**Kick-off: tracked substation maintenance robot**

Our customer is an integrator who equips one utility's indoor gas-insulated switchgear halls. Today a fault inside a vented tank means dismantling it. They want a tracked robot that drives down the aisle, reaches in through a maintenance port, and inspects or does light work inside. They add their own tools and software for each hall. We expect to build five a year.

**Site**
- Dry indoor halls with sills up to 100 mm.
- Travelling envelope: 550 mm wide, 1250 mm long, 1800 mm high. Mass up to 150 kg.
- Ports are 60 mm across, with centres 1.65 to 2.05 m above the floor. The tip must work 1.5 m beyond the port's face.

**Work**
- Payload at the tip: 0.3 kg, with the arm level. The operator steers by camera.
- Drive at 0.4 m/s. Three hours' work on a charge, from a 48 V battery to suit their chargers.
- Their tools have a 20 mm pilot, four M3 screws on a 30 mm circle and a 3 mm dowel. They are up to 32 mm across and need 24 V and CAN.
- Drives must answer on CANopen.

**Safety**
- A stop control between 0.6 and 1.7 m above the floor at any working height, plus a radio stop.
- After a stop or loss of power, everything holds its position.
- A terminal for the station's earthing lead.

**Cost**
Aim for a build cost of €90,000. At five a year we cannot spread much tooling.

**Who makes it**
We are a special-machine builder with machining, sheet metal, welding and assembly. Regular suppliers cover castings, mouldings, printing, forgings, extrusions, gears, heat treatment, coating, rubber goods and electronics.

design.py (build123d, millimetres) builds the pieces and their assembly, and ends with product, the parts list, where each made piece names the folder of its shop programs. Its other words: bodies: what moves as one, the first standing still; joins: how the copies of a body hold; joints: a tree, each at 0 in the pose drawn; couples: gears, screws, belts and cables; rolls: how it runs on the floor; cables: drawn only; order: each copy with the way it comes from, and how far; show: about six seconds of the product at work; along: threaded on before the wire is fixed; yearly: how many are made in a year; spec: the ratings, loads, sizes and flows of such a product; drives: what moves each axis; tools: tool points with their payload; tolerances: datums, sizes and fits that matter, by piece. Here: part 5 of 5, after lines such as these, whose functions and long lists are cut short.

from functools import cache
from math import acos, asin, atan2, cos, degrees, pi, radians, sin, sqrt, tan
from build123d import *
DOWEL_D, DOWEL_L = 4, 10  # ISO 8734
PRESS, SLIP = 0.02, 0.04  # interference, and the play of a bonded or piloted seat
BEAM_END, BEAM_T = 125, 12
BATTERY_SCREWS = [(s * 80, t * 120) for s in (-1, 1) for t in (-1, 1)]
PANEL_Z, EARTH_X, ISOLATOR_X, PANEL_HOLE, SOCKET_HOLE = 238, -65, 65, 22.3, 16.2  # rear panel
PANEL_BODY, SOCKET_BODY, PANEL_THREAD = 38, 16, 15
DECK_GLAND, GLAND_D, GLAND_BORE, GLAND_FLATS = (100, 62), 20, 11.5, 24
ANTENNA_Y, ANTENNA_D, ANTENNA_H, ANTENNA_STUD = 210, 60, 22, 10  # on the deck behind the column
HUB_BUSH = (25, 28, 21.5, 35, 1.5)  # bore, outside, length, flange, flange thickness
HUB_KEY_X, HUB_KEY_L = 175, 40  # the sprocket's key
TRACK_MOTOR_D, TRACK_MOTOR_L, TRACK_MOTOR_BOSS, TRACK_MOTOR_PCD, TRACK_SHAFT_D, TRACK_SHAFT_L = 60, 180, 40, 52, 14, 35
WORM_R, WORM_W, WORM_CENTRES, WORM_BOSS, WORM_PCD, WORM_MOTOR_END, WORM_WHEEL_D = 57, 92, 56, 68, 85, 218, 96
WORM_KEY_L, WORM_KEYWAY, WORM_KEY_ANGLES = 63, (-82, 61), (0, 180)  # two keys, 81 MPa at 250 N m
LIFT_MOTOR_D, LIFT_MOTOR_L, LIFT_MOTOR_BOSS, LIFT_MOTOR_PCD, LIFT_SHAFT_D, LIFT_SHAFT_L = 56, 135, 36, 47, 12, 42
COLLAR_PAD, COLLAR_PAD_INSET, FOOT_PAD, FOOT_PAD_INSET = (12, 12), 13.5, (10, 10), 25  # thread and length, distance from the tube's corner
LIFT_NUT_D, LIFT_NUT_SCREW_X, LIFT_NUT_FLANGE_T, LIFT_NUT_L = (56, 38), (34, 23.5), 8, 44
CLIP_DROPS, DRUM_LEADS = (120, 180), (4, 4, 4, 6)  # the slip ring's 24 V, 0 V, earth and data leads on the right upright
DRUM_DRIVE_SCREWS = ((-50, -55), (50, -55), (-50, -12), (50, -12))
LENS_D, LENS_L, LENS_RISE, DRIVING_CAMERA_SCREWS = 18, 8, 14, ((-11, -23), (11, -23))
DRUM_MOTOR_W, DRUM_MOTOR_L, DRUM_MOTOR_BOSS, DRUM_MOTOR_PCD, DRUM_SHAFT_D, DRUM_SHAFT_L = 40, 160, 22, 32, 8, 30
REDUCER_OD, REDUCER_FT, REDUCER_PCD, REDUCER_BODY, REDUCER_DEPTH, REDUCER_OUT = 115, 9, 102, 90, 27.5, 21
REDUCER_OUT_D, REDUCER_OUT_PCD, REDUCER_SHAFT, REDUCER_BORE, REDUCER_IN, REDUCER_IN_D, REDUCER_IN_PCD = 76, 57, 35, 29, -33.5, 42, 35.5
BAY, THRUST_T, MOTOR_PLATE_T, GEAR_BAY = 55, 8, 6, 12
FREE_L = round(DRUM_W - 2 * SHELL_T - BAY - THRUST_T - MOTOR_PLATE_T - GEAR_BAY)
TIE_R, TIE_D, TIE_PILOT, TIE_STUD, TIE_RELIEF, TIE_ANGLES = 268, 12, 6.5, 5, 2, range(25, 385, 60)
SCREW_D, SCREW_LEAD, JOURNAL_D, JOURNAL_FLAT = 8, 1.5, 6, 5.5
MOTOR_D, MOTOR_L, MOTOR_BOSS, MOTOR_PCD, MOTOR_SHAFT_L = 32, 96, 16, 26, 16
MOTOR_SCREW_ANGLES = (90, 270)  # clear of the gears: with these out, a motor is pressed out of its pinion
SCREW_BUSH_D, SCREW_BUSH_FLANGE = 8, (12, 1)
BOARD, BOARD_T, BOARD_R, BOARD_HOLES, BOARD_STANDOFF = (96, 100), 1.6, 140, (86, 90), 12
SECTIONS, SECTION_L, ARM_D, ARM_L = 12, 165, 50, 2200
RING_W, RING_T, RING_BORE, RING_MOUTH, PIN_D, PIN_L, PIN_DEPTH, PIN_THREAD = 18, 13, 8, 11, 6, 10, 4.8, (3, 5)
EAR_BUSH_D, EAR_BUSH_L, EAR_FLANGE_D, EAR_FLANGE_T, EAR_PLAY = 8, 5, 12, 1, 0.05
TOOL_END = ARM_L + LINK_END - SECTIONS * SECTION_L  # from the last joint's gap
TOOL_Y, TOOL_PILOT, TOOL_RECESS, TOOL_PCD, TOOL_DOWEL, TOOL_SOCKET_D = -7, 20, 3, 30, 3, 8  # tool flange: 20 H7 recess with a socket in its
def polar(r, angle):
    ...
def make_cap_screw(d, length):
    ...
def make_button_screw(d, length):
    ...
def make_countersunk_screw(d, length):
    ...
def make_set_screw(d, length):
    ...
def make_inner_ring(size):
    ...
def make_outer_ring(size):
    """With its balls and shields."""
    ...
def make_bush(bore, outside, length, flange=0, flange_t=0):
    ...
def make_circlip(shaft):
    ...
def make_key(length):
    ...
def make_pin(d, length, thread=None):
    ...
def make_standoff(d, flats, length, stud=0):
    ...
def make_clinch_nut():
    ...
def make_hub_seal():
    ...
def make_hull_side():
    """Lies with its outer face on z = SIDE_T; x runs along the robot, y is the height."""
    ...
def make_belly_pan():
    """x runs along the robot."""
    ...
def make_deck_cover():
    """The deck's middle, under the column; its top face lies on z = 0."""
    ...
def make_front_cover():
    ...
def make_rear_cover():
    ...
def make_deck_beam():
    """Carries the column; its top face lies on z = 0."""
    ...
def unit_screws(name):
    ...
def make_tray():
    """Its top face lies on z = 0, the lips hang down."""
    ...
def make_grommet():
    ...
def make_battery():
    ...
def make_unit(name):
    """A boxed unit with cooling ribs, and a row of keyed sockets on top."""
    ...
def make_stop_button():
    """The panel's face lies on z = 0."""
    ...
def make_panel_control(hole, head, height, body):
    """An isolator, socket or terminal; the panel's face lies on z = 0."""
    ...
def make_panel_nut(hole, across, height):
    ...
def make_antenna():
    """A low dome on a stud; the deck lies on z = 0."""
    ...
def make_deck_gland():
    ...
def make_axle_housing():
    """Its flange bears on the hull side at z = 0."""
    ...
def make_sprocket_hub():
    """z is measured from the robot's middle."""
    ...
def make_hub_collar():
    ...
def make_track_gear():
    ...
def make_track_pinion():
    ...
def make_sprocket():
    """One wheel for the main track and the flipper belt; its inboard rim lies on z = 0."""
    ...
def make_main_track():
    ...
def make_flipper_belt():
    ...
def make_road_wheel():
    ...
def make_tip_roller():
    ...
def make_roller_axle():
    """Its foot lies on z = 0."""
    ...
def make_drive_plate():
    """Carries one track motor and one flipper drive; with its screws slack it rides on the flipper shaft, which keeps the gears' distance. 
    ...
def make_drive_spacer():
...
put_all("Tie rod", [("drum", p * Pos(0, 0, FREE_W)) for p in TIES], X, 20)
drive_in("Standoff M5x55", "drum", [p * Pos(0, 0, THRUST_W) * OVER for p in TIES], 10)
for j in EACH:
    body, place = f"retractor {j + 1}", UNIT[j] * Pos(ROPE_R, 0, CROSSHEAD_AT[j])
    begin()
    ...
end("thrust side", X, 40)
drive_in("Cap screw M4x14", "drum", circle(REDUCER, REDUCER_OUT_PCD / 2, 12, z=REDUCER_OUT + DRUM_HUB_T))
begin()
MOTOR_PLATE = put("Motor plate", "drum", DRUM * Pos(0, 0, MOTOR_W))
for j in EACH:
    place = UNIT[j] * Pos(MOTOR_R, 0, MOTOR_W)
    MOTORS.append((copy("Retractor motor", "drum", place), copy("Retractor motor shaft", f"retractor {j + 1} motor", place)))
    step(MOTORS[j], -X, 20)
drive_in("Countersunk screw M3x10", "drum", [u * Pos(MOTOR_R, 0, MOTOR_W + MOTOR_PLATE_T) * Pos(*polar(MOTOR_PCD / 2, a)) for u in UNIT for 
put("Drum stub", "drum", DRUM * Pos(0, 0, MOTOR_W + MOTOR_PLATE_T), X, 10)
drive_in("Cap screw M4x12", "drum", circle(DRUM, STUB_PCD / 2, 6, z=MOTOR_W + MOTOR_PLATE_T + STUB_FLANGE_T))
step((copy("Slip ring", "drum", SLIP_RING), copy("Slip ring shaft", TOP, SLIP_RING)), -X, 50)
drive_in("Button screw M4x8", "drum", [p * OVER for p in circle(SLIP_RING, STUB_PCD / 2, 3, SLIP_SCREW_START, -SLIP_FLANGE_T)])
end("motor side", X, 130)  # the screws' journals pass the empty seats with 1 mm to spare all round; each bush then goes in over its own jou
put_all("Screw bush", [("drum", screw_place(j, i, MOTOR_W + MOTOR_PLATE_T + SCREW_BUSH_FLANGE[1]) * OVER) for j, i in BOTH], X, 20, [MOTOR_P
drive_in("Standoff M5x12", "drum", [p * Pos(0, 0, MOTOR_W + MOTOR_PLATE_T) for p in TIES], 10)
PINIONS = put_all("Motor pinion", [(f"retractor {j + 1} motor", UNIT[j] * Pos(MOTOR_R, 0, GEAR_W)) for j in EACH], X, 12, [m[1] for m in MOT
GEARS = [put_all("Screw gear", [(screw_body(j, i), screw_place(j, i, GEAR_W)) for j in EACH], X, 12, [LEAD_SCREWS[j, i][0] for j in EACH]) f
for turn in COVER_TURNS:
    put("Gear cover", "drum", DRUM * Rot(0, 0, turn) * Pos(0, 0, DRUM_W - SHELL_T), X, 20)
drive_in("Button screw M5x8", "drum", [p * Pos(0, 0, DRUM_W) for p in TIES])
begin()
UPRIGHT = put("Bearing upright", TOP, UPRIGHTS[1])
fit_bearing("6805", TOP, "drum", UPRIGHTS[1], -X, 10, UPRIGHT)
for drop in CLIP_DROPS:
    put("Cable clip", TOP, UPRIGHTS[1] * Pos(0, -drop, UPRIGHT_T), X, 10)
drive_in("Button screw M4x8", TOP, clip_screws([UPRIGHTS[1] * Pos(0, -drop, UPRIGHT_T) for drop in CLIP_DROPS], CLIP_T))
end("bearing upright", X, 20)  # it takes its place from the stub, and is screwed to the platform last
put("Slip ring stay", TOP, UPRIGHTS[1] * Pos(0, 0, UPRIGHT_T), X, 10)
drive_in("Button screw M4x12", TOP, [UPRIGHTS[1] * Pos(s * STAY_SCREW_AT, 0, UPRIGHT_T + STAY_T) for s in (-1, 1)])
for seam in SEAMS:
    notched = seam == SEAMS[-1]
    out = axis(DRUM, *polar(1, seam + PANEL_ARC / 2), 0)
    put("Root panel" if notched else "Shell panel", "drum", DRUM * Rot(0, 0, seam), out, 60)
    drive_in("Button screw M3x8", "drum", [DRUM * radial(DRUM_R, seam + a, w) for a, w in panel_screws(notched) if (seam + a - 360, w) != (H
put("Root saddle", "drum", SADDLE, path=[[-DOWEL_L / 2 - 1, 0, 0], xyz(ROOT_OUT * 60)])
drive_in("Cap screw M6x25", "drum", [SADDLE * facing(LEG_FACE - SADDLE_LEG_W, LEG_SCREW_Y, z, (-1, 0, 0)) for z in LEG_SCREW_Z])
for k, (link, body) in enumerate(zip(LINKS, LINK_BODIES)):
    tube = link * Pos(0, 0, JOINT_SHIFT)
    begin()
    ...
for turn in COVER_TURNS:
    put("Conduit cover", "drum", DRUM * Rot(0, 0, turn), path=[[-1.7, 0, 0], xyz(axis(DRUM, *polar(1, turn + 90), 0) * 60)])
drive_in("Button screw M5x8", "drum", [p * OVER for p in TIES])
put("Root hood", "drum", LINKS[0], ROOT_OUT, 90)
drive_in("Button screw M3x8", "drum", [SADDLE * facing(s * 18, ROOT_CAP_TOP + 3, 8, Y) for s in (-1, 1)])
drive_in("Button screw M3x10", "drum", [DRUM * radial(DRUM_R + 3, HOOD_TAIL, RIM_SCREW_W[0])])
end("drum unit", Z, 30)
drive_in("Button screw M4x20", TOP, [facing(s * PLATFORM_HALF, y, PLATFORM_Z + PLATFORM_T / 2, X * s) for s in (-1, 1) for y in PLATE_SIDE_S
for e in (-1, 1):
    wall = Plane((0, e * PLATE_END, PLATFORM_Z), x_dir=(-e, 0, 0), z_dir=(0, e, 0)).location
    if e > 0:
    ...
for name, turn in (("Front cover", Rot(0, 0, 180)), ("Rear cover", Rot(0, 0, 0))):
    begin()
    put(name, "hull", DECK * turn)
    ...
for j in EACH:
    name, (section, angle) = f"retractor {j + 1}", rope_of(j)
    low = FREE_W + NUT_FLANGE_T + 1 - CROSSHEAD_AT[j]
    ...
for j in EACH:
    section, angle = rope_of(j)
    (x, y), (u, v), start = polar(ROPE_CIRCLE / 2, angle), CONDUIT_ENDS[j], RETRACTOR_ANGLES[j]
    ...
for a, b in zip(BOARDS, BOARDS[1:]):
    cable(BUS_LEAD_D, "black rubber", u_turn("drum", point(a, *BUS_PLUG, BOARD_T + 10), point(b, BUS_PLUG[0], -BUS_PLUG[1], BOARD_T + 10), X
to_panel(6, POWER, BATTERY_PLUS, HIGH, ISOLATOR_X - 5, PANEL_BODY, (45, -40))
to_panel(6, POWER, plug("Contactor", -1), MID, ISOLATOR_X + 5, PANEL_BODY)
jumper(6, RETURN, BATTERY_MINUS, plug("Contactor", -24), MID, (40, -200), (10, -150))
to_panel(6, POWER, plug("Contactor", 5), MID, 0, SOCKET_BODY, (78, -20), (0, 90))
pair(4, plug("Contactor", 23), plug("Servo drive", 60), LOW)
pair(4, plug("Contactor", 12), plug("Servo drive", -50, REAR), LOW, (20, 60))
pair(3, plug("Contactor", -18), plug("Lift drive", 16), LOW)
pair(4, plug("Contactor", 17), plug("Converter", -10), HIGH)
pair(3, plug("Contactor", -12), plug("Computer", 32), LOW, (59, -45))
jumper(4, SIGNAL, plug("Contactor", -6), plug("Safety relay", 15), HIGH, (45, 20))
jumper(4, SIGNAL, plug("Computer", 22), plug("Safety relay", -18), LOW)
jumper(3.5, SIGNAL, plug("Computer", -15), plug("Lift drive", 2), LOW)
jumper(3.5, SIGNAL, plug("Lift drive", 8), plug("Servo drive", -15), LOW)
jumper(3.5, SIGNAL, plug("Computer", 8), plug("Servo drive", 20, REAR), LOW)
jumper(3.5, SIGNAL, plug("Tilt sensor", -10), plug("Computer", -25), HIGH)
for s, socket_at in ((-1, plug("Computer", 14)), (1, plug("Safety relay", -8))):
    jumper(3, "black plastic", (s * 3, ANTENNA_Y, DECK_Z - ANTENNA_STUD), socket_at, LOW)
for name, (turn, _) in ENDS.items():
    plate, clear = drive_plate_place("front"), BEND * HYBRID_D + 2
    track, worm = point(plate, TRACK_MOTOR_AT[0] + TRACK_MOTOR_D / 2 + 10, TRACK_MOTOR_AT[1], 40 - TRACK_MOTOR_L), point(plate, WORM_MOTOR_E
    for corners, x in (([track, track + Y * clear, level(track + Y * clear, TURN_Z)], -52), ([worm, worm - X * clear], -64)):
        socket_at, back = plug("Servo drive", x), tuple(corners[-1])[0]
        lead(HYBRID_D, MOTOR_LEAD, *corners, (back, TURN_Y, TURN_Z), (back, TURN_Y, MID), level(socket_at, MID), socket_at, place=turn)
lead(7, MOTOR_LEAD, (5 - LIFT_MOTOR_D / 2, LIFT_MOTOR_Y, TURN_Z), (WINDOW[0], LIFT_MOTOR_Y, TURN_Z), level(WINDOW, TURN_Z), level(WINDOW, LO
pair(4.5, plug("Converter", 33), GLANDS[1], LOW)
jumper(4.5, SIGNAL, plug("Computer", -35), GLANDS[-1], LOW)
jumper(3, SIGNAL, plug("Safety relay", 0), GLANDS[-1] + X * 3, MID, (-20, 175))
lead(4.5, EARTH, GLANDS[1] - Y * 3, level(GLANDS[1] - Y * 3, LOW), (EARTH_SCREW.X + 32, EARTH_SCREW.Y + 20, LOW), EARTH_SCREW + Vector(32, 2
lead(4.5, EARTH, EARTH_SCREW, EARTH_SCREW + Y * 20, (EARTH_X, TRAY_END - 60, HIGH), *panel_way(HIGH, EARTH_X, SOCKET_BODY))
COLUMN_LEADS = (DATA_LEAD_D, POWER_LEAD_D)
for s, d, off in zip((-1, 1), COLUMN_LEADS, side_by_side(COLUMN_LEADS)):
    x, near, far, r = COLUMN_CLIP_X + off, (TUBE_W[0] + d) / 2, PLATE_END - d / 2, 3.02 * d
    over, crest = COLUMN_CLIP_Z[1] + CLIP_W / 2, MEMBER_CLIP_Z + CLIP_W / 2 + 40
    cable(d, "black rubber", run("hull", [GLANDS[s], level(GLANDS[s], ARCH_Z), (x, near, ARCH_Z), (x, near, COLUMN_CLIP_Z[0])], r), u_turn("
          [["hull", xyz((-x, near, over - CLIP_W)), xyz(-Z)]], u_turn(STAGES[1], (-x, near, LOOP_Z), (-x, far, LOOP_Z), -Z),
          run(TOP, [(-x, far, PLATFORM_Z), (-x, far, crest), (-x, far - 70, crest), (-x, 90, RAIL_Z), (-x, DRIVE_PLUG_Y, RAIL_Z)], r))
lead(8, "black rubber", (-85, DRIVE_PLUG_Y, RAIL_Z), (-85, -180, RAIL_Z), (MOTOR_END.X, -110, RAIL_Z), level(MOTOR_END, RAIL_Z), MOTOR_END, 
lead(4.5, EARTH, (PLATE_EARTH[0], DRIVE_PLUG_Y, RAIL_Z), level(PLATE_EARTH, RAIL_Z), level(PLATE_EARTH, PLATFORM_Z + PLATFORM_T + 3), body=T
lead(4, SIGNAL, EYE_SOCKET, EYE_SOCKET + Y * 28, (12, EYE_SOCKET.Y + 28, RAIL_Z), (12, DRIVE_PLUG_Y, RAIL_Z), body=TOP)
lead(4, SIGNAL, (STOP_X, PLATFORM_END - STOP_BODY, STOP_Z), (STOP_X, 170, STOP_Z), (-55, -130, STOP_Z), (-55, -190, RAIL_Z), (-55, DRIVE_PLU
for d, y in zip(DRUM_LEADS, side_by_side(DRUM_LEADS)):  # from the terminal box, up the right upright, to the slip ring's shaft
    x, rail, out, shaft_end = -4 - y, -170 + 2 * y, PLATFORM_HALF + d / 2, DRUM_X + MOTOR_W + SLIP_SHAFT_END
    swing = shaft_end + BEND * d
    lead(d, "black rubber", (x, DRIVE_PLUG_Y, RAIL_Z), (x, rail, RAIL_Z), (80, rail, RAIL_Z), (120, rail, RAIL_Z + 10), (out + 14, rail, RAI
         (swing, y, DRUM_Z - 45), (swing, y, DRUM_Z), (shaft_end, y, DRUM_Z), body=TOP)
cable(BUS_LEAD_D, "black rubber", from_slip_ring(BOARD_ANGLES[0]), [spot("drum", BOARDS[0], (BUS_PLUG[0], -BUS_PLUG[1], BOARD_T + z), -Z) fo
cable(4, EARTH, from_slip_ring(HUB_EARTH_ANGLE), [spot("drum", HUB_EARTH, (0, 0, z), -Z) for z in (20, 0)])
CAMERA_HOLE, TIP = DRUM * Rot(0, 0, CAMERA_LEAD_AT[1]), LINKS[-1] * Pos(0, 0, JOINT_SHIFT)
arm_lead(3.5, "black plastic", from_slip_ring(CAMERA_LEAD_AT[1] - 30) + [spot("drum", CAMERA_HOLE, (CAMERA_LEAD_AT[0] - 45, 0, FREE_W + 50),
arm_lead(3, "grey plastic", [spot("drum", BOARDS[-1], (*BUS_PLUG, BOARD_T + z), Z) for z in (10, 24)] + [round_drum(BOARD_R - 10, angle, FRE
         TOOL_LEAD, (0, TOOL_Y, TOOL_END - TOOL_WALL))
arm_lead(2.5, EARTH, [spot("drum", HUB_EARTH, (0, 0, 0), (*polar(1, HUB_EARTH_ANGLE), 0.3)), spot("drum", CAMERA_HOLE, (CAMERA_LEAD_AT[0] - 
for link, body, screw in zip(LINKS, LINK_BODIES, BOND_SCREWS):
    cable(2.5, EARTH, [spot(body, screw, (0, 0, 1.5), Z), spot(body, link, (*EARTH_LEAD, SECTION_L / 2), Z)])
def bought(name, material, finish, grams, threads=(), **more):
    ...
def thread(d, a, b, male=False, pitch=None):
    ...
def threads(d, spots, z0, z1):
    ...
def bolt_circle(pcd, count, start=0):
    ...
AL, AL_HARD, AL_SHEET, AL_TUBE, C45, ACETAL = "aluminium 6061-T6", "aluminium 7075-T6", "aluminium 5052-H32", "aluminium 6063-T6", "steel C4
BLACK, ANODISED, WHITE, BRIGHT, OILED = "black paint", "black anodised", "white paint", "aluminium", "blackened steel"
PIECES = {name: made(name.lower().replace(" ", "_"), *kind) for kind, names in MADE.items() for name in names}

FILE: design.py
for name in PLACES:
    kind, _, size = name.rpartition(" ")
    if standard := {"Cap screw": "ISO4762", "Button screw": "ISO7380", "Countersunk screw": "ISO10642", "Set screw": "ISO4026"}.get(kind):
        PIECES[name] = {"bought": f"{standard} {size}", "finish": OILED if size != "M2x3" else "stainless steel"}
    elif kind == "Key":
        w, h, length = map(float, size.split("x"))
        PIECES[name] = bought(f"parallel key DIN 6885 A {size}", C45, "steel", round(w * h * length * 0.0075, 1))
    elif kind == "Circlip":
        PIECES[name] = bought(f"external circlip DIN 471 {size}", "spring steel", OILED, {"15": 0.7, "17": 0.9, "40": 6}[size], flexible=True)
    elif name.startswith("Bearing") and size == "ring":
        number = name.split()[1]
        PIECES[name] = {"bought": f"BEARING {number}"} if number != "6908" else bought("sealed ball bearing 6908-2RS, 40 x 62 x 12", "bearing steel", "steel", 75 if "outer" in name else 37)
TRACK_MOTOR = "brushless servo gear motor 48 V 400 W, planetary 32 to 1, 34 N m, with brake and encoder"
WORM_GEAR = "self-locking double-enveloping worm gear motor, centres 56, planetary 30 and worm 40 to 1, 48 V 300 W, 2.5 rpm, 250 N m, hollow shaft 25, with brake and multi-turn absolute encoder"
LIFT_GEAR_MOTOR = "brushless planetary gear motor 56 mm, 48 V 120 W, 470 rpm, 1.8 N m, with brake and multi-turn absolute encoder"
TELESCOPE = "telescopic lead screw Tr20x4 and Tr30x4, self-locking, stroke 2 x 250, 3 kN"
DRUM_SERVO = "servo motor 24 V 100 W with brake, absolute encoder and right-angle head 3 to 1, 0.93 N m"
STRAIN_WAVE = "strain wave reducer, hollow unit 25, 100 to 1, 67 N m, bore 29"
SMALL_MOTOR = "planetary gear motor 32 mm, 24 V 10 W, 150 rpm, 0.5 N m, with battery-free multi-turn absolute encoder, SSI, 3.3 V"
CAPSULE = "flanged capsule slip ring 44 x 90: three rings of 25 A, four of 2 A, CAN and 100 Mbit Ethernet"
PIECES |= {
    "Track motor": bought(TRACK_MOTOR, "steel and aluminium", BLACK, 2500, threads(5, bolt_circle(TRACK_MOTOR_PCD, 4, 45), 0, -10)),
    "Track motor shaft": bought(TRACK_MOTOR, C45, "steel", 70),
    "Flipper drive": bought(WORM_GEAR, "aluminium and steel", "grey paint", 4100, threads(6, bolt_circle(WORM_PCD, 4, 45), 0, -14)),
    "Flipper drive output": bought(WORM_GEAR, "bronze and steel", "steel", 1500),
    "Lift motor": bought(LIFT_GEAR_MOTOR, "steel and aluminium", "grey zinc steel", 1500, threads(4, bolt_circle(LIFT_MOTOR_PCD, 4, 45), 0, -10)),
    "Lift motor shaft": bought(LIFT_GEAR_MOTOR, C45, "steel", 50),
    "Lift spindle": bought(TELESCOPE, C45, "steel", 880),
    "Hollow spindle": bought(TELESCOPE, C45, "steel", 760),
    "Lower nut": bought(TELESCOPE, "bronze", "bronze", 760, threads(4, bolt_circle(2 * LIFT_NUT_SCREW_X[0], 2), LIFT_NUT_FLANGE_T, 0)),
    "Upper nut": bought(TELESCOPE, "bronze", "bronze", 190, threads(4, bolt_circle(2 * LIFT_NUT_SCREW_X[1], 2), LIFT_NUT_FLANGE_T, 0)),
    "Drum motor": bought(DRUM_SERVO, "steel and aluminium", BLACK, 1050, threads(3, bolt_circle(DRUM_MOTOR_PCD, 4, 45), 0, -7)),
    "Drum motor shaft": bought(DRUM_SERVO, C45, "steel", 15),
    "Reducer housing": bought(STRAIN_WAVE, "alloy steel", "grey steel", 1428),
    "Reducer output": bought(STRAIN_WAVE, "bearing steel", "bright steel", 420, threads(4, bolt_circle(REDUCER_OUT_PCD, 12), REDUCER_OUT, REDUCER_OUT - 7)),
    "Reducer input": bought(STRAIN_WAVE, "alloy steel", "bright steel", 200, threads(3, bolt_circle(REDUCER_IN_PCD, 6), REDUCER_IN, REDUCER_IN + 4.5)),
    "Retractor motor": bought(SMALL_MOTOR, "steel and zinc", "grey zinc steel", 235, threads(3, [polar(MOTOR_PCD / 2, a) for a in MOTOR_SCREW_ANGLES], 0, -5)),
    "Retractor motor shaft": bought(SMALL_MOTOR, C45, "steel", 5),
    "Main track": bought("corded rubber track 55 wide, 94 teeth of 20 mm, with lugs and guide rib, one of a matched pair", "rubber", "black rubber", 1300),
    "Flipper belt": bought("corded rubber track 35 wide, 52 teeth of 20 mm, with lugs and guide rib", "rubber", "black rubber", 480),
    "Grommet": bought("push-in grommet for a 22 mm hole in 2 mm sheet", "rubber", "black rubber", 2),
    "Slip ring": bought(CAPSULE, "aluminium", "aluminium", 230),
    "Slip ring shaft": bought(CAPSULE, "steel and brass", "steel", 150),
    "Collar pad": bought("acetal grub screw M12x12, flat point, with locking patch", ACETAL, "black plastic", 1.6, [thread(COLLAR_PAD[0], (0, 0, 0), (0, 0, -COLLAR_PAD[1]), True)]),
    "Foot pad": bought("acetal grub screw M10x10, with locking patch", ACETAL, "black plastic", 0.9, [thread(FOOT_PAD[0], (0, 0, 0), (0, 0, -FOOT_PAD[1]), True)]),
    "Root sleeve": bought("flanged cable bush 9 x 12 x 9", "PA6", "black plastic", 0.6),
    "Hub seal": bought("shaft seal A 45 x 62 x 8", "rubber NBR", "black rubber", 14),
    "Hub bush": bought("flanged bush 25 x 28 x 21.5, PTFE on bronze", "bronze", "bronze", 26),
    "Screw bush": bought("flanged bush 6 x 8 x 7, PTFE on bronze", "bronze", "bronze", 1.5),
    "Ear bush": bought("flanged bush 6 x 8 x 5, PTFE on bronze", "bronze", "bronze", 1.3),
    "Joint pin": bought(f"hardened dowel pin {PIN_D} m6 x {PIN_L} with M3 extraction thread, steel", "hardened steel, 60 HRC", "ground steel", 1.9, threads(PIN_THREAD[0], [(0, 0)], PIN_L, PIN_L - PIN_THREAD[1])),
    "Dowel pin": bought(f"hardened dowel pin {DOWEL_D} m6 x {DOWEL_L}, steel, ISO 8734", "hardened steel, 60 HRC", "ground steel", 0.99),
    "Clinch nut": {"bought": "CLINCH M4", "finish": "zinc steel"},
    "Cable clip": bought("saddle clip 18 x 6, two M4 holes", "PA6", "black plastic", 1.5),
    "Column clip": bought("twin saddle clip for leads of 8 and 11 mm, two M4 holes", "PA6", "black plastic", 2),
    "Rope nipple": bought("swaged stop for 2 mm wire rope", "stainless steel", "steel", 0.35),
    "Load cell": bought("ring load cell 15 x 4, 1 kN, amplified, 3.3 V", "stainless steel", "steel", 6),
    "Camera": bought("inspection camera 12 mm with ring of lamps, 12 V 2 W, Ethernet", "aluminium and glass", "black plastic", 5),
    "Driving camera": bought("wide-angle network camera, 12 V 3 W, with Ethernet switch", "aluminium and glass", "grey paint", 110, threads(4, DRIVING_CAMERA_SCREWS, 0, 10)),
    "Tool socket": bought("keyed socket 8 mm, 4 pins, 2 A, for 24 V and CAN", "brass and plastic", "steel", 3),
    "Antenna": bought("dome antenna 60 mm with M16 stud, two ports: 2.4 and 5 GHz, and 433 MHz", "plastic", "black plastic", 90, [thread(15.9, (0, 0, 0), (0, 0, -ANTENNA_STUD), True, 1)]),
    "Earth terminal": bought("panel earth terminal M16, for the station's earthing lead", "brass", "steel", 30, [thread(15.9, (0, 0, 0), (0, 0, -SOCKET_BODY), True, 1)]),
    "Battery": bought("lithium-ion battery 48 V 20 Ah with protection, thermistor and 40 A fuse, in a case with four blind M5 inserts", "cells in a case", "blue plastic", 6000, threads(5, BATTERY_SCREWS, 0, 10)),
    "Servo drive": bought("two-axis CANopen servo drive 48 V, 2 x 30 A peak, with brake outputs", "aluminium", "grey paint", 480, threads(4, unit_screws("Servo drive"), 0, 8)),
    "Lift drive": bought("CANopen servo drive 48 V, 10 A peak, with brake output", "aluminium", "grey paint", 140, threads(4, unit_screws("Lift drive"), 0, 8)),
    "Drum servo drive": bought("CANopen servo drive 24 V, 12 A peak, with brake output, and terminal box with a 20 A fuse", "aluminium", BLACK, 520, threads(4, [(-x, y) for x, y in DRUM_DRIVE_SCREWS], 0, 10)),
    "Contactor": bought("DC contactor 48 V 100 A with fused distribution block", "plastic and copper", "black plastic", 450, threads(4, unit_screws("Contactor"), 0, 8)),
    "Converter": bought("DC converter 48 V to 24 V, 40 A, with a 30 A slow fuse", "aluminium", "aluminium", 650, threads(4, unit_screws("Converter"), 0, 8)),
    "Computer": bought("fanless computer 48 V 30 W with CAN, radio and 12 V camera port", "aluminium", "dark grey paint", 750, threads(4, unit_screws("Computer"), 0, 8)),
    "Safety relay": bought("two-channel safety relay 48 V with radio stop receiver", "plastic", "yellow plastic", 220, threads(4, unit_screws("Safety relay"), 0, 8)),
    "Tilt sensor": bought("two-axis CANopen tilt sensor, 12 V 0.5 W", "aluminium", "grey paint", 90, threads(4, unit_screws("Tilt sensor"), 0, 8)),
    "Stop button": bought("emergency stop button 22 mm, twist release, 2 NC", "plastic", "red plastic", 45, [thread(22, (0, 0, 0), (0, 0, -PANEL_THREAD), True, 1.5)]),
    "Battery isolator": bought("battery isolator 22 mm, 48 V 60 A", "plastic", "black plastic", 70, [thread(22, (0, 0, 0), (0, 0, -PANEL_BODY), True, 1.5)]),
    "Charging socket": bought("charging socket GX16, 3 pins, 7 A", "zinc", "steel", 15, [thread(15.9, (0, 0, 0), (0, 0, -SOCKET_BODY), True, 1)]),
    "Panel nut M22": bought("panel nut M22x1.5", "brass", "steel", 8, [thread(22, (0, 0, 0), (0, 0, 6), pitch=1.5)]),
    "Panel nut M16": bought("panel nut M16x1", "brass", "steel", 5, [thread(15.9, (0, 0, 0), (0, 0, 4), pitch=1)]),
    "Deck gland": bought("cable gland M20x1.5, long thread", "PA6", "black plastic", 12, [thread(GLAND_D, (0, 0, 0), (0, 0, -BEAM_T), True)]),
    "Standoff M3x12": bought("hexagon standoff M3 x 12, male and female", "brass", "brass", 2.4, [thread(3, (0, 0, 0), (0, 0, -6), True), thread(3, (0, 0, BOARD_STANDOFF), (0, 0, 2))]),
    "Standoff M5x55": bought("hexagon standoff M5 x 55, female", "steel", "zinc steel", 17, [thread(5, (0, 0, 0), (0, 0, BAY))]),
    "Standoff M5x12": bought("hexagon standoff M5 x 12, female", "steel", "zinc steel", 4, [thread(5, (0, 0, 0), (0, 0, GEAR_BAY))]),
}
for hand in HANDS:
    unit = f"lead screw Tr8x{SCREW_LEAD} {hand} hand, {FREE_L} between shoulders, ends machined, with flanged bronze nut, self-locking"
    PIECES[f"Lead screw {hand} hand"] = bought(unit, "stainless steel", "steel", 60)
    PIECES[f"Lead nut {hand} hand"] = bought(unit, "bronze", "bronze", 6.7)
PIECES["Tie rod"]["threads"] = [thread(5, (0, 0, z), (0, 0, z + way * TIE_STUD), True) for z, way in ((-THRUST_T, -1), (FREE_L + MOTOR_PLATE_T, 1))]

# The drum turns until the tip lies on top; then each joint straightens as it comes over, and the arm runs out forward.
FEED = [{"move": {**fed_out(k), f"yaw {k}": -round(BENDS[k - 1][1], 1)}, "seconds": 0.35, "steady": True} for k in range(SECTIONS, 5, -1)]
LOOK_DOWN = {"pitch 12": 0, "pitch 11": 0, "pitch 10": -5, "pitch 8": -45, "yaw 9": 15, "yaw 12": -20}


def placed(name, piece):
    return [place * piece for place in PLACES[name]]


if __name__ == "__main__":
    assembly = Compound(children=[
        *placed("Hull side", make_hull_side()),  # Hull side
        *placed("Axle housing", make_axle_housing()),  # Axle housing
        *placed("Bearing 6908 outer ring", make_outer_ring("6908")),  # Bearing 6908 outer ring
        *placed("Bearing 6908 inner ring", make_inner_ring("6908")),  # Bearing 6908 inner ring
        *placed("Hub seal", make_hub_seal()),  # Hub seal
        *placed("Sprocket hub", make_sprocket_hub()),  # Sprocket hub
        *placed("Hub bush", make_bush(*HUB_BUSH)),  # Hub bush
        *placed("Key 8x7x40", make_key(HUB_KEY_L)),  # Key 8x7x40
        *placed("Cap screw M5x14", make_cap_screw(5, 14)),  # Cap screw M5x14
        *placed("Track gear", make_track_gear()),  # Track gear

        *placed("Circlip 40", make_circlip(40)),  # Circlip 40
        *placed("Hub collar", make_hub_collar()),  # Hub collar
        *placed("Drive plate", make_drive_plate()),  # Drive plate
        *placed("Drive spacer", make_drive_spacer()),  # Drive spacer
        *placed("Countersunk screw M6x20", make_countersunk_screw(6, 20)),  # Countersunk screw M6x20
        *placed("Flipper drive", make_flipper_drive()),  # Flipper drive
        *placed("Flipper drive output", make_flipper_drive_output()),  # Flipper drive output
        *placed("Track motor", make_track_motor()),  # Track motor
        *placed("Track motor shaft", make_track_motor_shaft()),  # Track motor shaft
        *placed("Countersunk screw M5x16", make_countersunk_screw(5, 16)),  # Countersunk screw M5x16
        *placed("Track pinion", make_track_pinion()),  # Track pinion
        *placed("Set screw M5x8", make_set_screw(5, 8)),  # Set screw M5x8
        *placed("Button screw M6x20", make_button_screw(6, 20)),  # Button screw M6x20
        *placed("Sprocket", make_sprocket()),  # Sprocket
        *placed("Road wheel", make_road_wheel()),  # Road wheel
        *placed("Bearing 6902 outer ring", make_outer_ring("6902")),  # Bearing 6902 outer ring
        *placed("Bearing 6902 inner ring", make_inner_ring("6902")),  # Bearing 6902 inner ring
        *placed("Roller axle", make_roller_axle()),  # Roller axle
        *placed("Circlip 15", make_circlip(15)),  # Circlip 15
        *placed("Cap screw M8x20", make_cap_screw(8, 20)),  # Cap screw M8x20
        *placed("Deck beam", make_deck_beam()),  # Deck beam
        *placed("Lift motor", make_lift_motor()),  # Lift motor
        *placed("Lift motor shaft", make_lift_motor_shaft()),  # Lift motor shaft
        *placed("Countersunk screw M4x20", make_countersunk_screw(4, 20)),  # Countersunk screw M4x20
        *placed("Flipper shaft", make_flipper_shaft()),  # Flipper shaft
        *placed("Key 8x7x63", make_key(WORM_KEY_L)),  # Key 8x7x63
        *placed("Flipper arm", make_flipper_arm()),  # Flipper arm
        *placed("Flipper hub", make_flipper_hub()),  # Flipper hub
        *placed("Jack post", make_jack_post()),  # Jack post
        *placed("Slide rail", make_slide_rail()),  # Slide rail
        *placed("Tension block", make_tension_block()),  # Tension block
        *placed("Tip roller", make_tip_roller()),  # Tip roller
        *placed("Cap screw M8x25", make_cap_screw(8, 25)),  # Cap screw M8x25
        *placed("Flipper cap", make_flipper_cap()),  # Flipper cap
        *placed("Flipper belt", make_flipper_belt()),  # Flipper belt
        *placed("Main track", make_main_track()),  # Main track
        *placed("Tray", make_tray()),  # Tray
        *placed("Grommet", make_grommet()),  # Grommet
        *placed("Clinch nut", make_clinch_nut()),  # Clinch nut
        *placed("Servo drive", make_unit("Servo drive")),  # Servo drive
        *placed("Lift drive", make_unit("Lift drive")),  # Lift drive
        *placed("Contactor", make_unit("Contactor")),  # Contactor
        *placed("Converter", make_unit("Converter")),  # Converter
        *placed("Computer", make_unit("Computer")),  # Computer
        *placed("Safety relay", make_unit("Safety relay")),  # Safety relay
        *placed("Tilt sensor", make_unit("Tilt sensor")),  # Tilt sensor
        *placed("Button screw M4x8", make_button_screw(4, 8)),  # Button screw M4x8
        *placed("Countersunk screw M4x14", make_countersunk_screw(4, 14)),  # Countersunk screw M4x14
        *placed("Belly pan", make_belly_pan()),  # Belly pan
        *placed("Battery", make_battery()),  # Battery
        *placed("Button screw M5x12", make_button_screw(5, 12)),  # Button screw M5x12
        *placed("Button screw M4x12", make_button_screw(4, 12)),  # Button screw M4x12
        *placed("Cap screw M5x40", make_cap_screw(5, 40)),  # Cap screw M5x40
        *placed("Deck cover", make_deck_cover()),  # Deck cover
        *placed("Deck gland", make_deck_gland()),  # Deck gland
        *placed("Lift pinion", make_lift_pinion()),  # Lift pinion
        *placed("Set screw M5x6", make_set_screw(5, 6)),  # Set screw M5x6
        *placed("Gear case", make_gear_case()),  # Gear case
        *placed("Bearing 6003 outer ring", make_outer_ring("6003")),  # Bearing 6003 outer ring
        *placed("Bearing 6003 inner ring", make_inner_ring("6003")),  # Bearing 6003 inner ring
        *placed("Bearing 6203 outer ring", make_outer_ring("6203")),  # Bearing 6203 outer ring
        *placed("Bearing 6203 inner ring", make_inner_ring("6203")),  # Bearing 6203 inner ring
        *placed("Lift spindle", make_lift_spindle()),  # Lift spindle
        *placed("Lower nut", make_lower_nut()),  # Lower nut
        *placed("Hollow spindle", make_hollow_spindle()),  # Hollow spindle
        *placed("Upper nut", make_upper_nut()),  # Upper nut
        *placed("Key 5x5x20", make_spindle_key()),  # Key 5x5x20
        *placed("Lift gear", make_lift_gear()),  # Lift gear
        *placed("Circlip 17", make_circlip(17)),  # Circlip 17
        *placed("Middle foot", make_middle_foot()),  # Middle foot
        *placed("Cap screw M4x20", make_cap_screw(4, 20)),  # Cap screw M4x20
        *placed("Inner foot", make_inner_foot()),  # Inner foot
        *placed("Inner tube", make_inner_tube()),  # Inner tube
        *placed("Countersunk screw M4x12", make_countersunk_screw(4, 12)),  # Countersunk screw M4x12
        *placed("Stop strip", make_stop_strip()),  # Stop strip
        *placed("Countersunk screw M4x16", make_countersunk_screw(4, 16)),  # Countersunk screw M4x16
        *placed("Column head", make_column_head()),  # Column head
        *placed("Middle tube", make_middle_tube()),  # Middle tube
        *placed("Outer tube", make_outer_tube()),  # Outer tube
        *placed("Lower collar", make_lower_collar()),  # Lower collar
        *placed("Countersunk screw M4x10", make_countersunk_screw(4, 10)),  # Countersunk screw M4x10
        *placed("Upper collar", make_upper_collar()),  # Upper collar
        *placed("Collar pad", make_set_screw(*COLLAR_PAD)),  # Collar pad
        *placed("Foot pad", make_set_screw(*FOOT_PAD)),  # Foot pad
        *placed("Cap screw M6x40", make_cap_screw(6, 40)),  # Cap screw M6x40
        *placed("Pinion cap", make_pinion_cap()),  # Pinion cap
        *placed("Platform plate", make_platform_plate()),  # Platform plate
        *placed("Cap screw M6x25", make_cap_screw(6, 25)),  # Cap screw M6x25
        *placed("Drive case", make_drive_case()),  # Drive case
        *placed("Drum motor", make_drum_motor()),  # Drum motor
        *placed("Drum motor shaft", make_drum_motor_shaft()),  # Drum motor shaft
        *placed("Countersunk screw M3x10", make_countersunk_screw(3, 10)),  # Countersunk screw M3x10
        *placed("Reducer sleeve", make_reducer_sleeve()),  # Reducer sleeve
        *placed("Cap screw M5x16", make_cap_screw(5, 16)),  # Cap screw M5x16
        *placed("Reducer housing", make_reducer_housing()),  # Reducer housing
        *placed("Reducer output", make_reducer_output()),  # Reducer output
        *placed("Reducer input", make_reducer_input()),  # Reducer input
        *placed("Input adaptor", make_input_adaptor()),  # Input adaptor
        *placed("Cap screw M3x8", make_cap_screw(3, 8)),  # Cap screw M3x8
        *placed("Cap screw M4x16", make_cap_screw(4, 16)),  # Cap screw M4x16
        *placed("Drive upright", make_drive_upright()),  # Drive upright
        *placed("Countersunk screw M5x20", make_countersunk_screw(5, 20)),  # Countersunk screw M5x20
        *placed("Thrust plate", make_thrust_plate()),  # Thrust plate
        *placed("Drum hub", make_drum_hub()),  # Drum hub
        *placed("Bearing 626 outer ring", make_outer_ring("626")),  # Bearing 626 outer ring
        *placed("Bearing 626 inner ring", make_inner_ring("626")),  # Bearing 626 inner ring
        *placed("Load cell", make_load_cell()),  # Load cell
        *placed("Conduit seat", make_conduit_seat()),  # Conduit seat
        *placed("Standoff M3x12", make_standoff(3, 5.5, BOARD_STANDOFF, 6)),  # Standoff M3x12
        *placed("Driver board", make_driver_board()),  # Driver board
        *placed("Cap screw M3x6", make_cap_screw(3, 6)),  # Cap screw M3x6
        *placed("Dowel pin", make_pin(DOWEL_D, DOWEL_L)),  # Dowel pin
        *placed("Tie rod", make_tie_rod()),  # Tie rod
        *placed("Standoff M5x55", make_standoff(5, 8, BAY)),  # Standoff M5x55
        *placed("Crosshead", make_crosshead()),  # Crosshead
        *placed("Lead screw right hand", make_lead_screw()),  # Lead screw right hand
        *placed("Lead nut right hand", make_lead_nut()),  # Lead nut right hand
        *placed("Lead screw left hand", make_lead_screw()),  # Lead screw left hand
        *placed("Lead nut left hand", make_lead_nut()),  # Lead nut left hand
        *placed("Rope nipple", make_rope_nipple()),  # Rope nipple
        *placed("Cap screw M4x14", make_cap_screw(4, 14)),  # Cap screw M4x14
        *placed("Motor plate", make_motor_plate()),  # Motor plate
        *placed("Screw bush", make_bush(JOURNAL_D, SCREW_BUSH_D, MOTOR_PLATE_T + SCREW_BUSH_FLANGE[1], *SCREW_BUSH_FLANGE)),  # Screw bush
        *placed("Retractor motor", make_retractor_motor()),  # Retractor motor
        *placed("Retractor motor shaft", make_retractor_motor_shaft()),  # Retractor motor shaft
        *placed("Drum stub", make_drum_stub()),  # Drum stub
        *placed("Slip ring", make_slip_ring()),  # Slip ring
        *placed("Slip ring shaft", make_slip_ring_shaft()),  # Slip ring shaft
        *placed("Slip ring stay", make_slip_ring_stay()),  # Slip ring stay
        *placed("Cap screw M4x12", make_cap_screw(4, 12)),  # Cap screw M4x12
        *placed("Standoff M5x12", make_standoff(5, 8, GEAR_BAY)),  # Standoff M5x12
        *placed("Motor pinion", make_motor_pinion()),  # Motor pinion
        *placed("Screw gear", make_screw_gear()),  # Screw gear
        *placed("Gear cover", make_gear_cover()),  # Gear cover
        *placed("Button screw M5x8", make_button_screw(5, 8)),  # Button screw M5x8
        *placed("Bearing upright", make_bearing_upright()),  # Bearing upright
        *placed("Bearing 6805 outer ring", make_outer_ring("6805")),  # Bearing 6805 outer ring
        *placed("Bearing 6805 inner ring", make_inner_ring("6805")),  # Bearing 6805 inner ring
        *placed("Cable clip", make_cable_clip(DRUM_LEADS)),  # Cable clip
        *placed("Column clip", make_cable_clip(COLUMN_LEADS)),  # Column clip
        *placed("Button screw M4x6", make_button_screw(4, 6)),  # Button screw M4x6
        *placed("Shell panel", make_shell_panel()),  # Shell panel
        *placed("Button screw M3x8", make_button_screw(3, 8)),  # Button screw M3x8
        *placed("Root panel", make_root_panel()),  # Root panel
        *placed("Root saddle", make_root_saddle()),  # Root saddle
        *placed("Link tube", make_link_tube()),  # Link tube
        *placed("Root disc", make_root_disc()),  # Root disc
        *placed("Root sleeve", make_bush(ROOT_BORE - 3, ROOT_BORE - 2 * SLIP, ROOT_BACK - ROOT_FACE + 1, ROOT_BORE + 3, 1)),  # Root sleeve
        *placed("Fork disc", make_fork_disc()),  # Fork disc
        *placed("Guide disc", make_guide_disc()),  # Guide disc
        *placed("Button screw M3x4", make_button_screw(3, 4)),  # Button screw M3x4
        *placed("Ear bush", make_bush(PIN_D, EAR_BUSH_D, EAR_BUSH_L, EAR_FLANGE_D, EAR_FLANGE_T)),  # Ear bush
        *placed("Countersunk screw M2x3", make_countersunk_screw(2, 3)),  # Countersunk screw M2x3
        *placed("Root cap", make_root_cap()),  # Root cap
        *placed("Cap screw M5x20", make_cap_screw(5, 20)),  # Cap screw M5x20
        *placed("Joint ring", make_joint_ring()),  # Joint ring
        *placed("Joint pin", make_pin(PIN_D, PIN_L, PIN_THREAD)),  # Joint pin
        *placed("Tool head", make_tool_head()),  # Tool head
        *placed("Camera", make_camera()),  # Camera
        *placed("Tool socket", make_tool_socket()),  # Tool socket
        *placed("Set screw M4x6", make_set_screw(4, 6)),  # Set screw M4x6
        *placed("Conduit cover", make_conduit_cover()),  # Conduit cover
        *placed("Root hood", make_root_hood()),  # Root hood
        *placed("Button screw M3x10", make_button_screw(3, 10)),  # Button screw M3x10
        *placed("Button screw M4x20", make_button_screw(4, 20)),  # Button screw M4x20
        *placed("Cross member", make_cross_member()),  # Cross member
        *placed("Rear cross member", make_rear_cross_member()),  # Rear cross member
        *placed("Drum servo drive", make_drum_drive()),  # Drum servo drive
        *placed("Driving camera", make_driving_camera()),  # Driving camera
        *placed("Button screw M4x16", make_button_screw(4, 16)),  # Button screw M4x16
        *placed("Front cover", make_front_cover()),  # Front cover
        *placed("Rear cover", make_rear_cover()),  # Rear cover
        *placed("Stop button", make_stop_button()),  # Stop button
        *placed("Panel nut M22", make_panel_nut(PANEL_HOLE, 30, 6)),  # Panel nut M22
        *placed("Battery isolator", make_panel_control(PANEL_HOLE, 26, 20, PANEL_BODY)),  # Battery isolator
        *placed("Charging socket", make_panel_control(SOCKET_HOLE, 18, 9, SOCKET_BODY)),  # Charging socket
        *placed("Earth terminal", make_panel_control(SOCKET_HOLE, 14, 14, SOCKET_BODY)),  # Earth terminal
        *placed("Antenna", make_antenna()),  # Antenna
        *placed("Panel nut M16", make_panel_nut(SOCKET_HOLE, 22, 4)),  # Panel nut M16
    ])

product = {
    "name": "Tracked substation maintenance robot with a coiled snake arm",
    "yearly": 5,
    "pieces": PIECES,
    "bodies": BODIES,
    "joins": JOINS,
    "joints": JOINTS,
    "couples": COUPLES,
    "drives": DRIVES,
    "tolerances": {"together": [["Drive case", "Reducer sleeve"], ["Thrust plate", "Root saddle"]]},  # each pair is screwed up, and its two dowel holes are reamed through both
    "rolls": {"along": [0, -1, 0], "wheels": [[f"{side} track", CHASSIS[f"{side} track"]] for side in ("left", "right")]},
    "tools": [{"on": "Tool head-1", "at": xyz(point(TIP, 0, TOOL_Y, TOOL_END)), "payload_kg": 0.3}],

    # Rails
    #   48 V, 40 A: battery (fused), isolator, distribution block, on two cores of 6 mm2. The computer and the safety relay are fed ahead of the contactor; the charging socket feeds the block with 5 A, through a 6.3 A fuse.
    #   48 V drive power, 40 A: contactor, to both two-axis servo drives (20 A peak a track, 10 A a flipper pair) and the converter, each on 2.5 mm2 and a 20 A slow fuse of the block, and to the lift drive (1.5 mm2, 10 A).
    #   24 V, 30 A: converter (fused), right column lead (3 x 4 mm2), terminal box of the drum drive (12 A peak).
    #   24 V in the drum, 18 A: a 20 A fuse in that box, 2.5 mm2 through the slip ring and from board to board; each board has a 4 A fuse for its own bridges.
    #   3.3 V, 0.5 A: a regulator on each driver board, for its controller, six encoders and six load cells.
    #   24 V for the tool, 2 A: from the last board's bus plug, through a fuse in that plug and the arm's bore, to the tool's socket. It lies behind the contactor, so the stop button cuts it.
    #   12 V, 0.5 A: the computer's camera port, left column lead, terminal box, driving camera; from there through the slip ring and the arm's bore to the head's camera.
    #   Earth: rear terminal, screw on the deck beam, third core of the right column lead, screw on the platform, slip ring, screw on the drum's hub, and 2.5 mm2 through the arm's bore
    #     to a screw in the root, in each link and in the tool head. The faces under the lugs, the tubes' seats and their countersinks are masked, and stay bare.
    # Consumers
    #   Track motors with brake and encoder (2): axis 1 of the front and the rear servo drive, with its brake output, one hybrid lead (1.5 mm2) each.
    #   Flipper motors with brake and absolute encoder (2): axis 2 of the same drives, with its brake output, one hybrid lead each.
    #   Lift motor with brake and absolute encoder: lift drive, with its brake output, one hybrid lead.
    #   Drum motor with brake and absolute encoder: drum servo drive, with its brake output, one hybrid lead. No lead winds up as the drum turns.
    #   Retractor motors with absolute encoder (36): one H-bridge and one clock and data pair of a driver board each, a six-way lead. The zeros are taken once, with the arm straight, and are kept without power.
    #     Each bridge is held to 0.49 A: 750 N on its rope, and 1.15 kN with the screws freshly greased, a third of what breaks it. The screws lock themselves, so the ropes stay taut.
    #   Load cells (36): one analogue input of a driver board each, a three-way lead. The computer works out the force on the tip from them and the pose. At 8 N beyond the payload, a third of
    #     what the level arm bears, or at 6.5 kN in all, it stops the move and backs the arm off along the way it came; a rope that falls under 10 N is taken up.
    #   Both cameras and the lamps: the computer, by Ethernet. All drives and boards hang on the computer's CAN bus, and so does the tool, which is switched by it; the bus ends in a resistor in the tool's socket.
    #   Stop button (two channels, through the left column lead) and radio stop: safety relay, which drops the contactor; that cuts every drive and lets the brakes fall.
    #   Antenna: one coaxial lead to the computer's radio, one to the safety relay's receiver.
    #   Tilt sensor: the computer's CAN bus and 0.04 A of its 12 V, in one lead. The computer stops the tracks at 10 degrees sideways, and enables tracks and flippers only with the lift down.
    #   There is no fan: the hull's square metre of aluminium gives off its 60 W with a rise of 8 K.
    "cables": CABLES,
    "order": ORDER[0],
    "show": [{"move": {"front flippers": 40, "rear flippers": 30, "roll": 300}, "seconds": 1},
             {"move": {"front flippers": 0, "rear flippers": 180}, "seconds": 1},
             {"move": {"lift": 200, **fed_out(SECTIONS + 1)}, "seconds": 1.5}, *FEED, {"move": LOOK_DOWN, "seconds": 1.2}],
    "spec": {"grams": 120000, "size": [496, 1131, 1635], "volts": 48, "run_hours": 3},  # the mass is an estimate
}
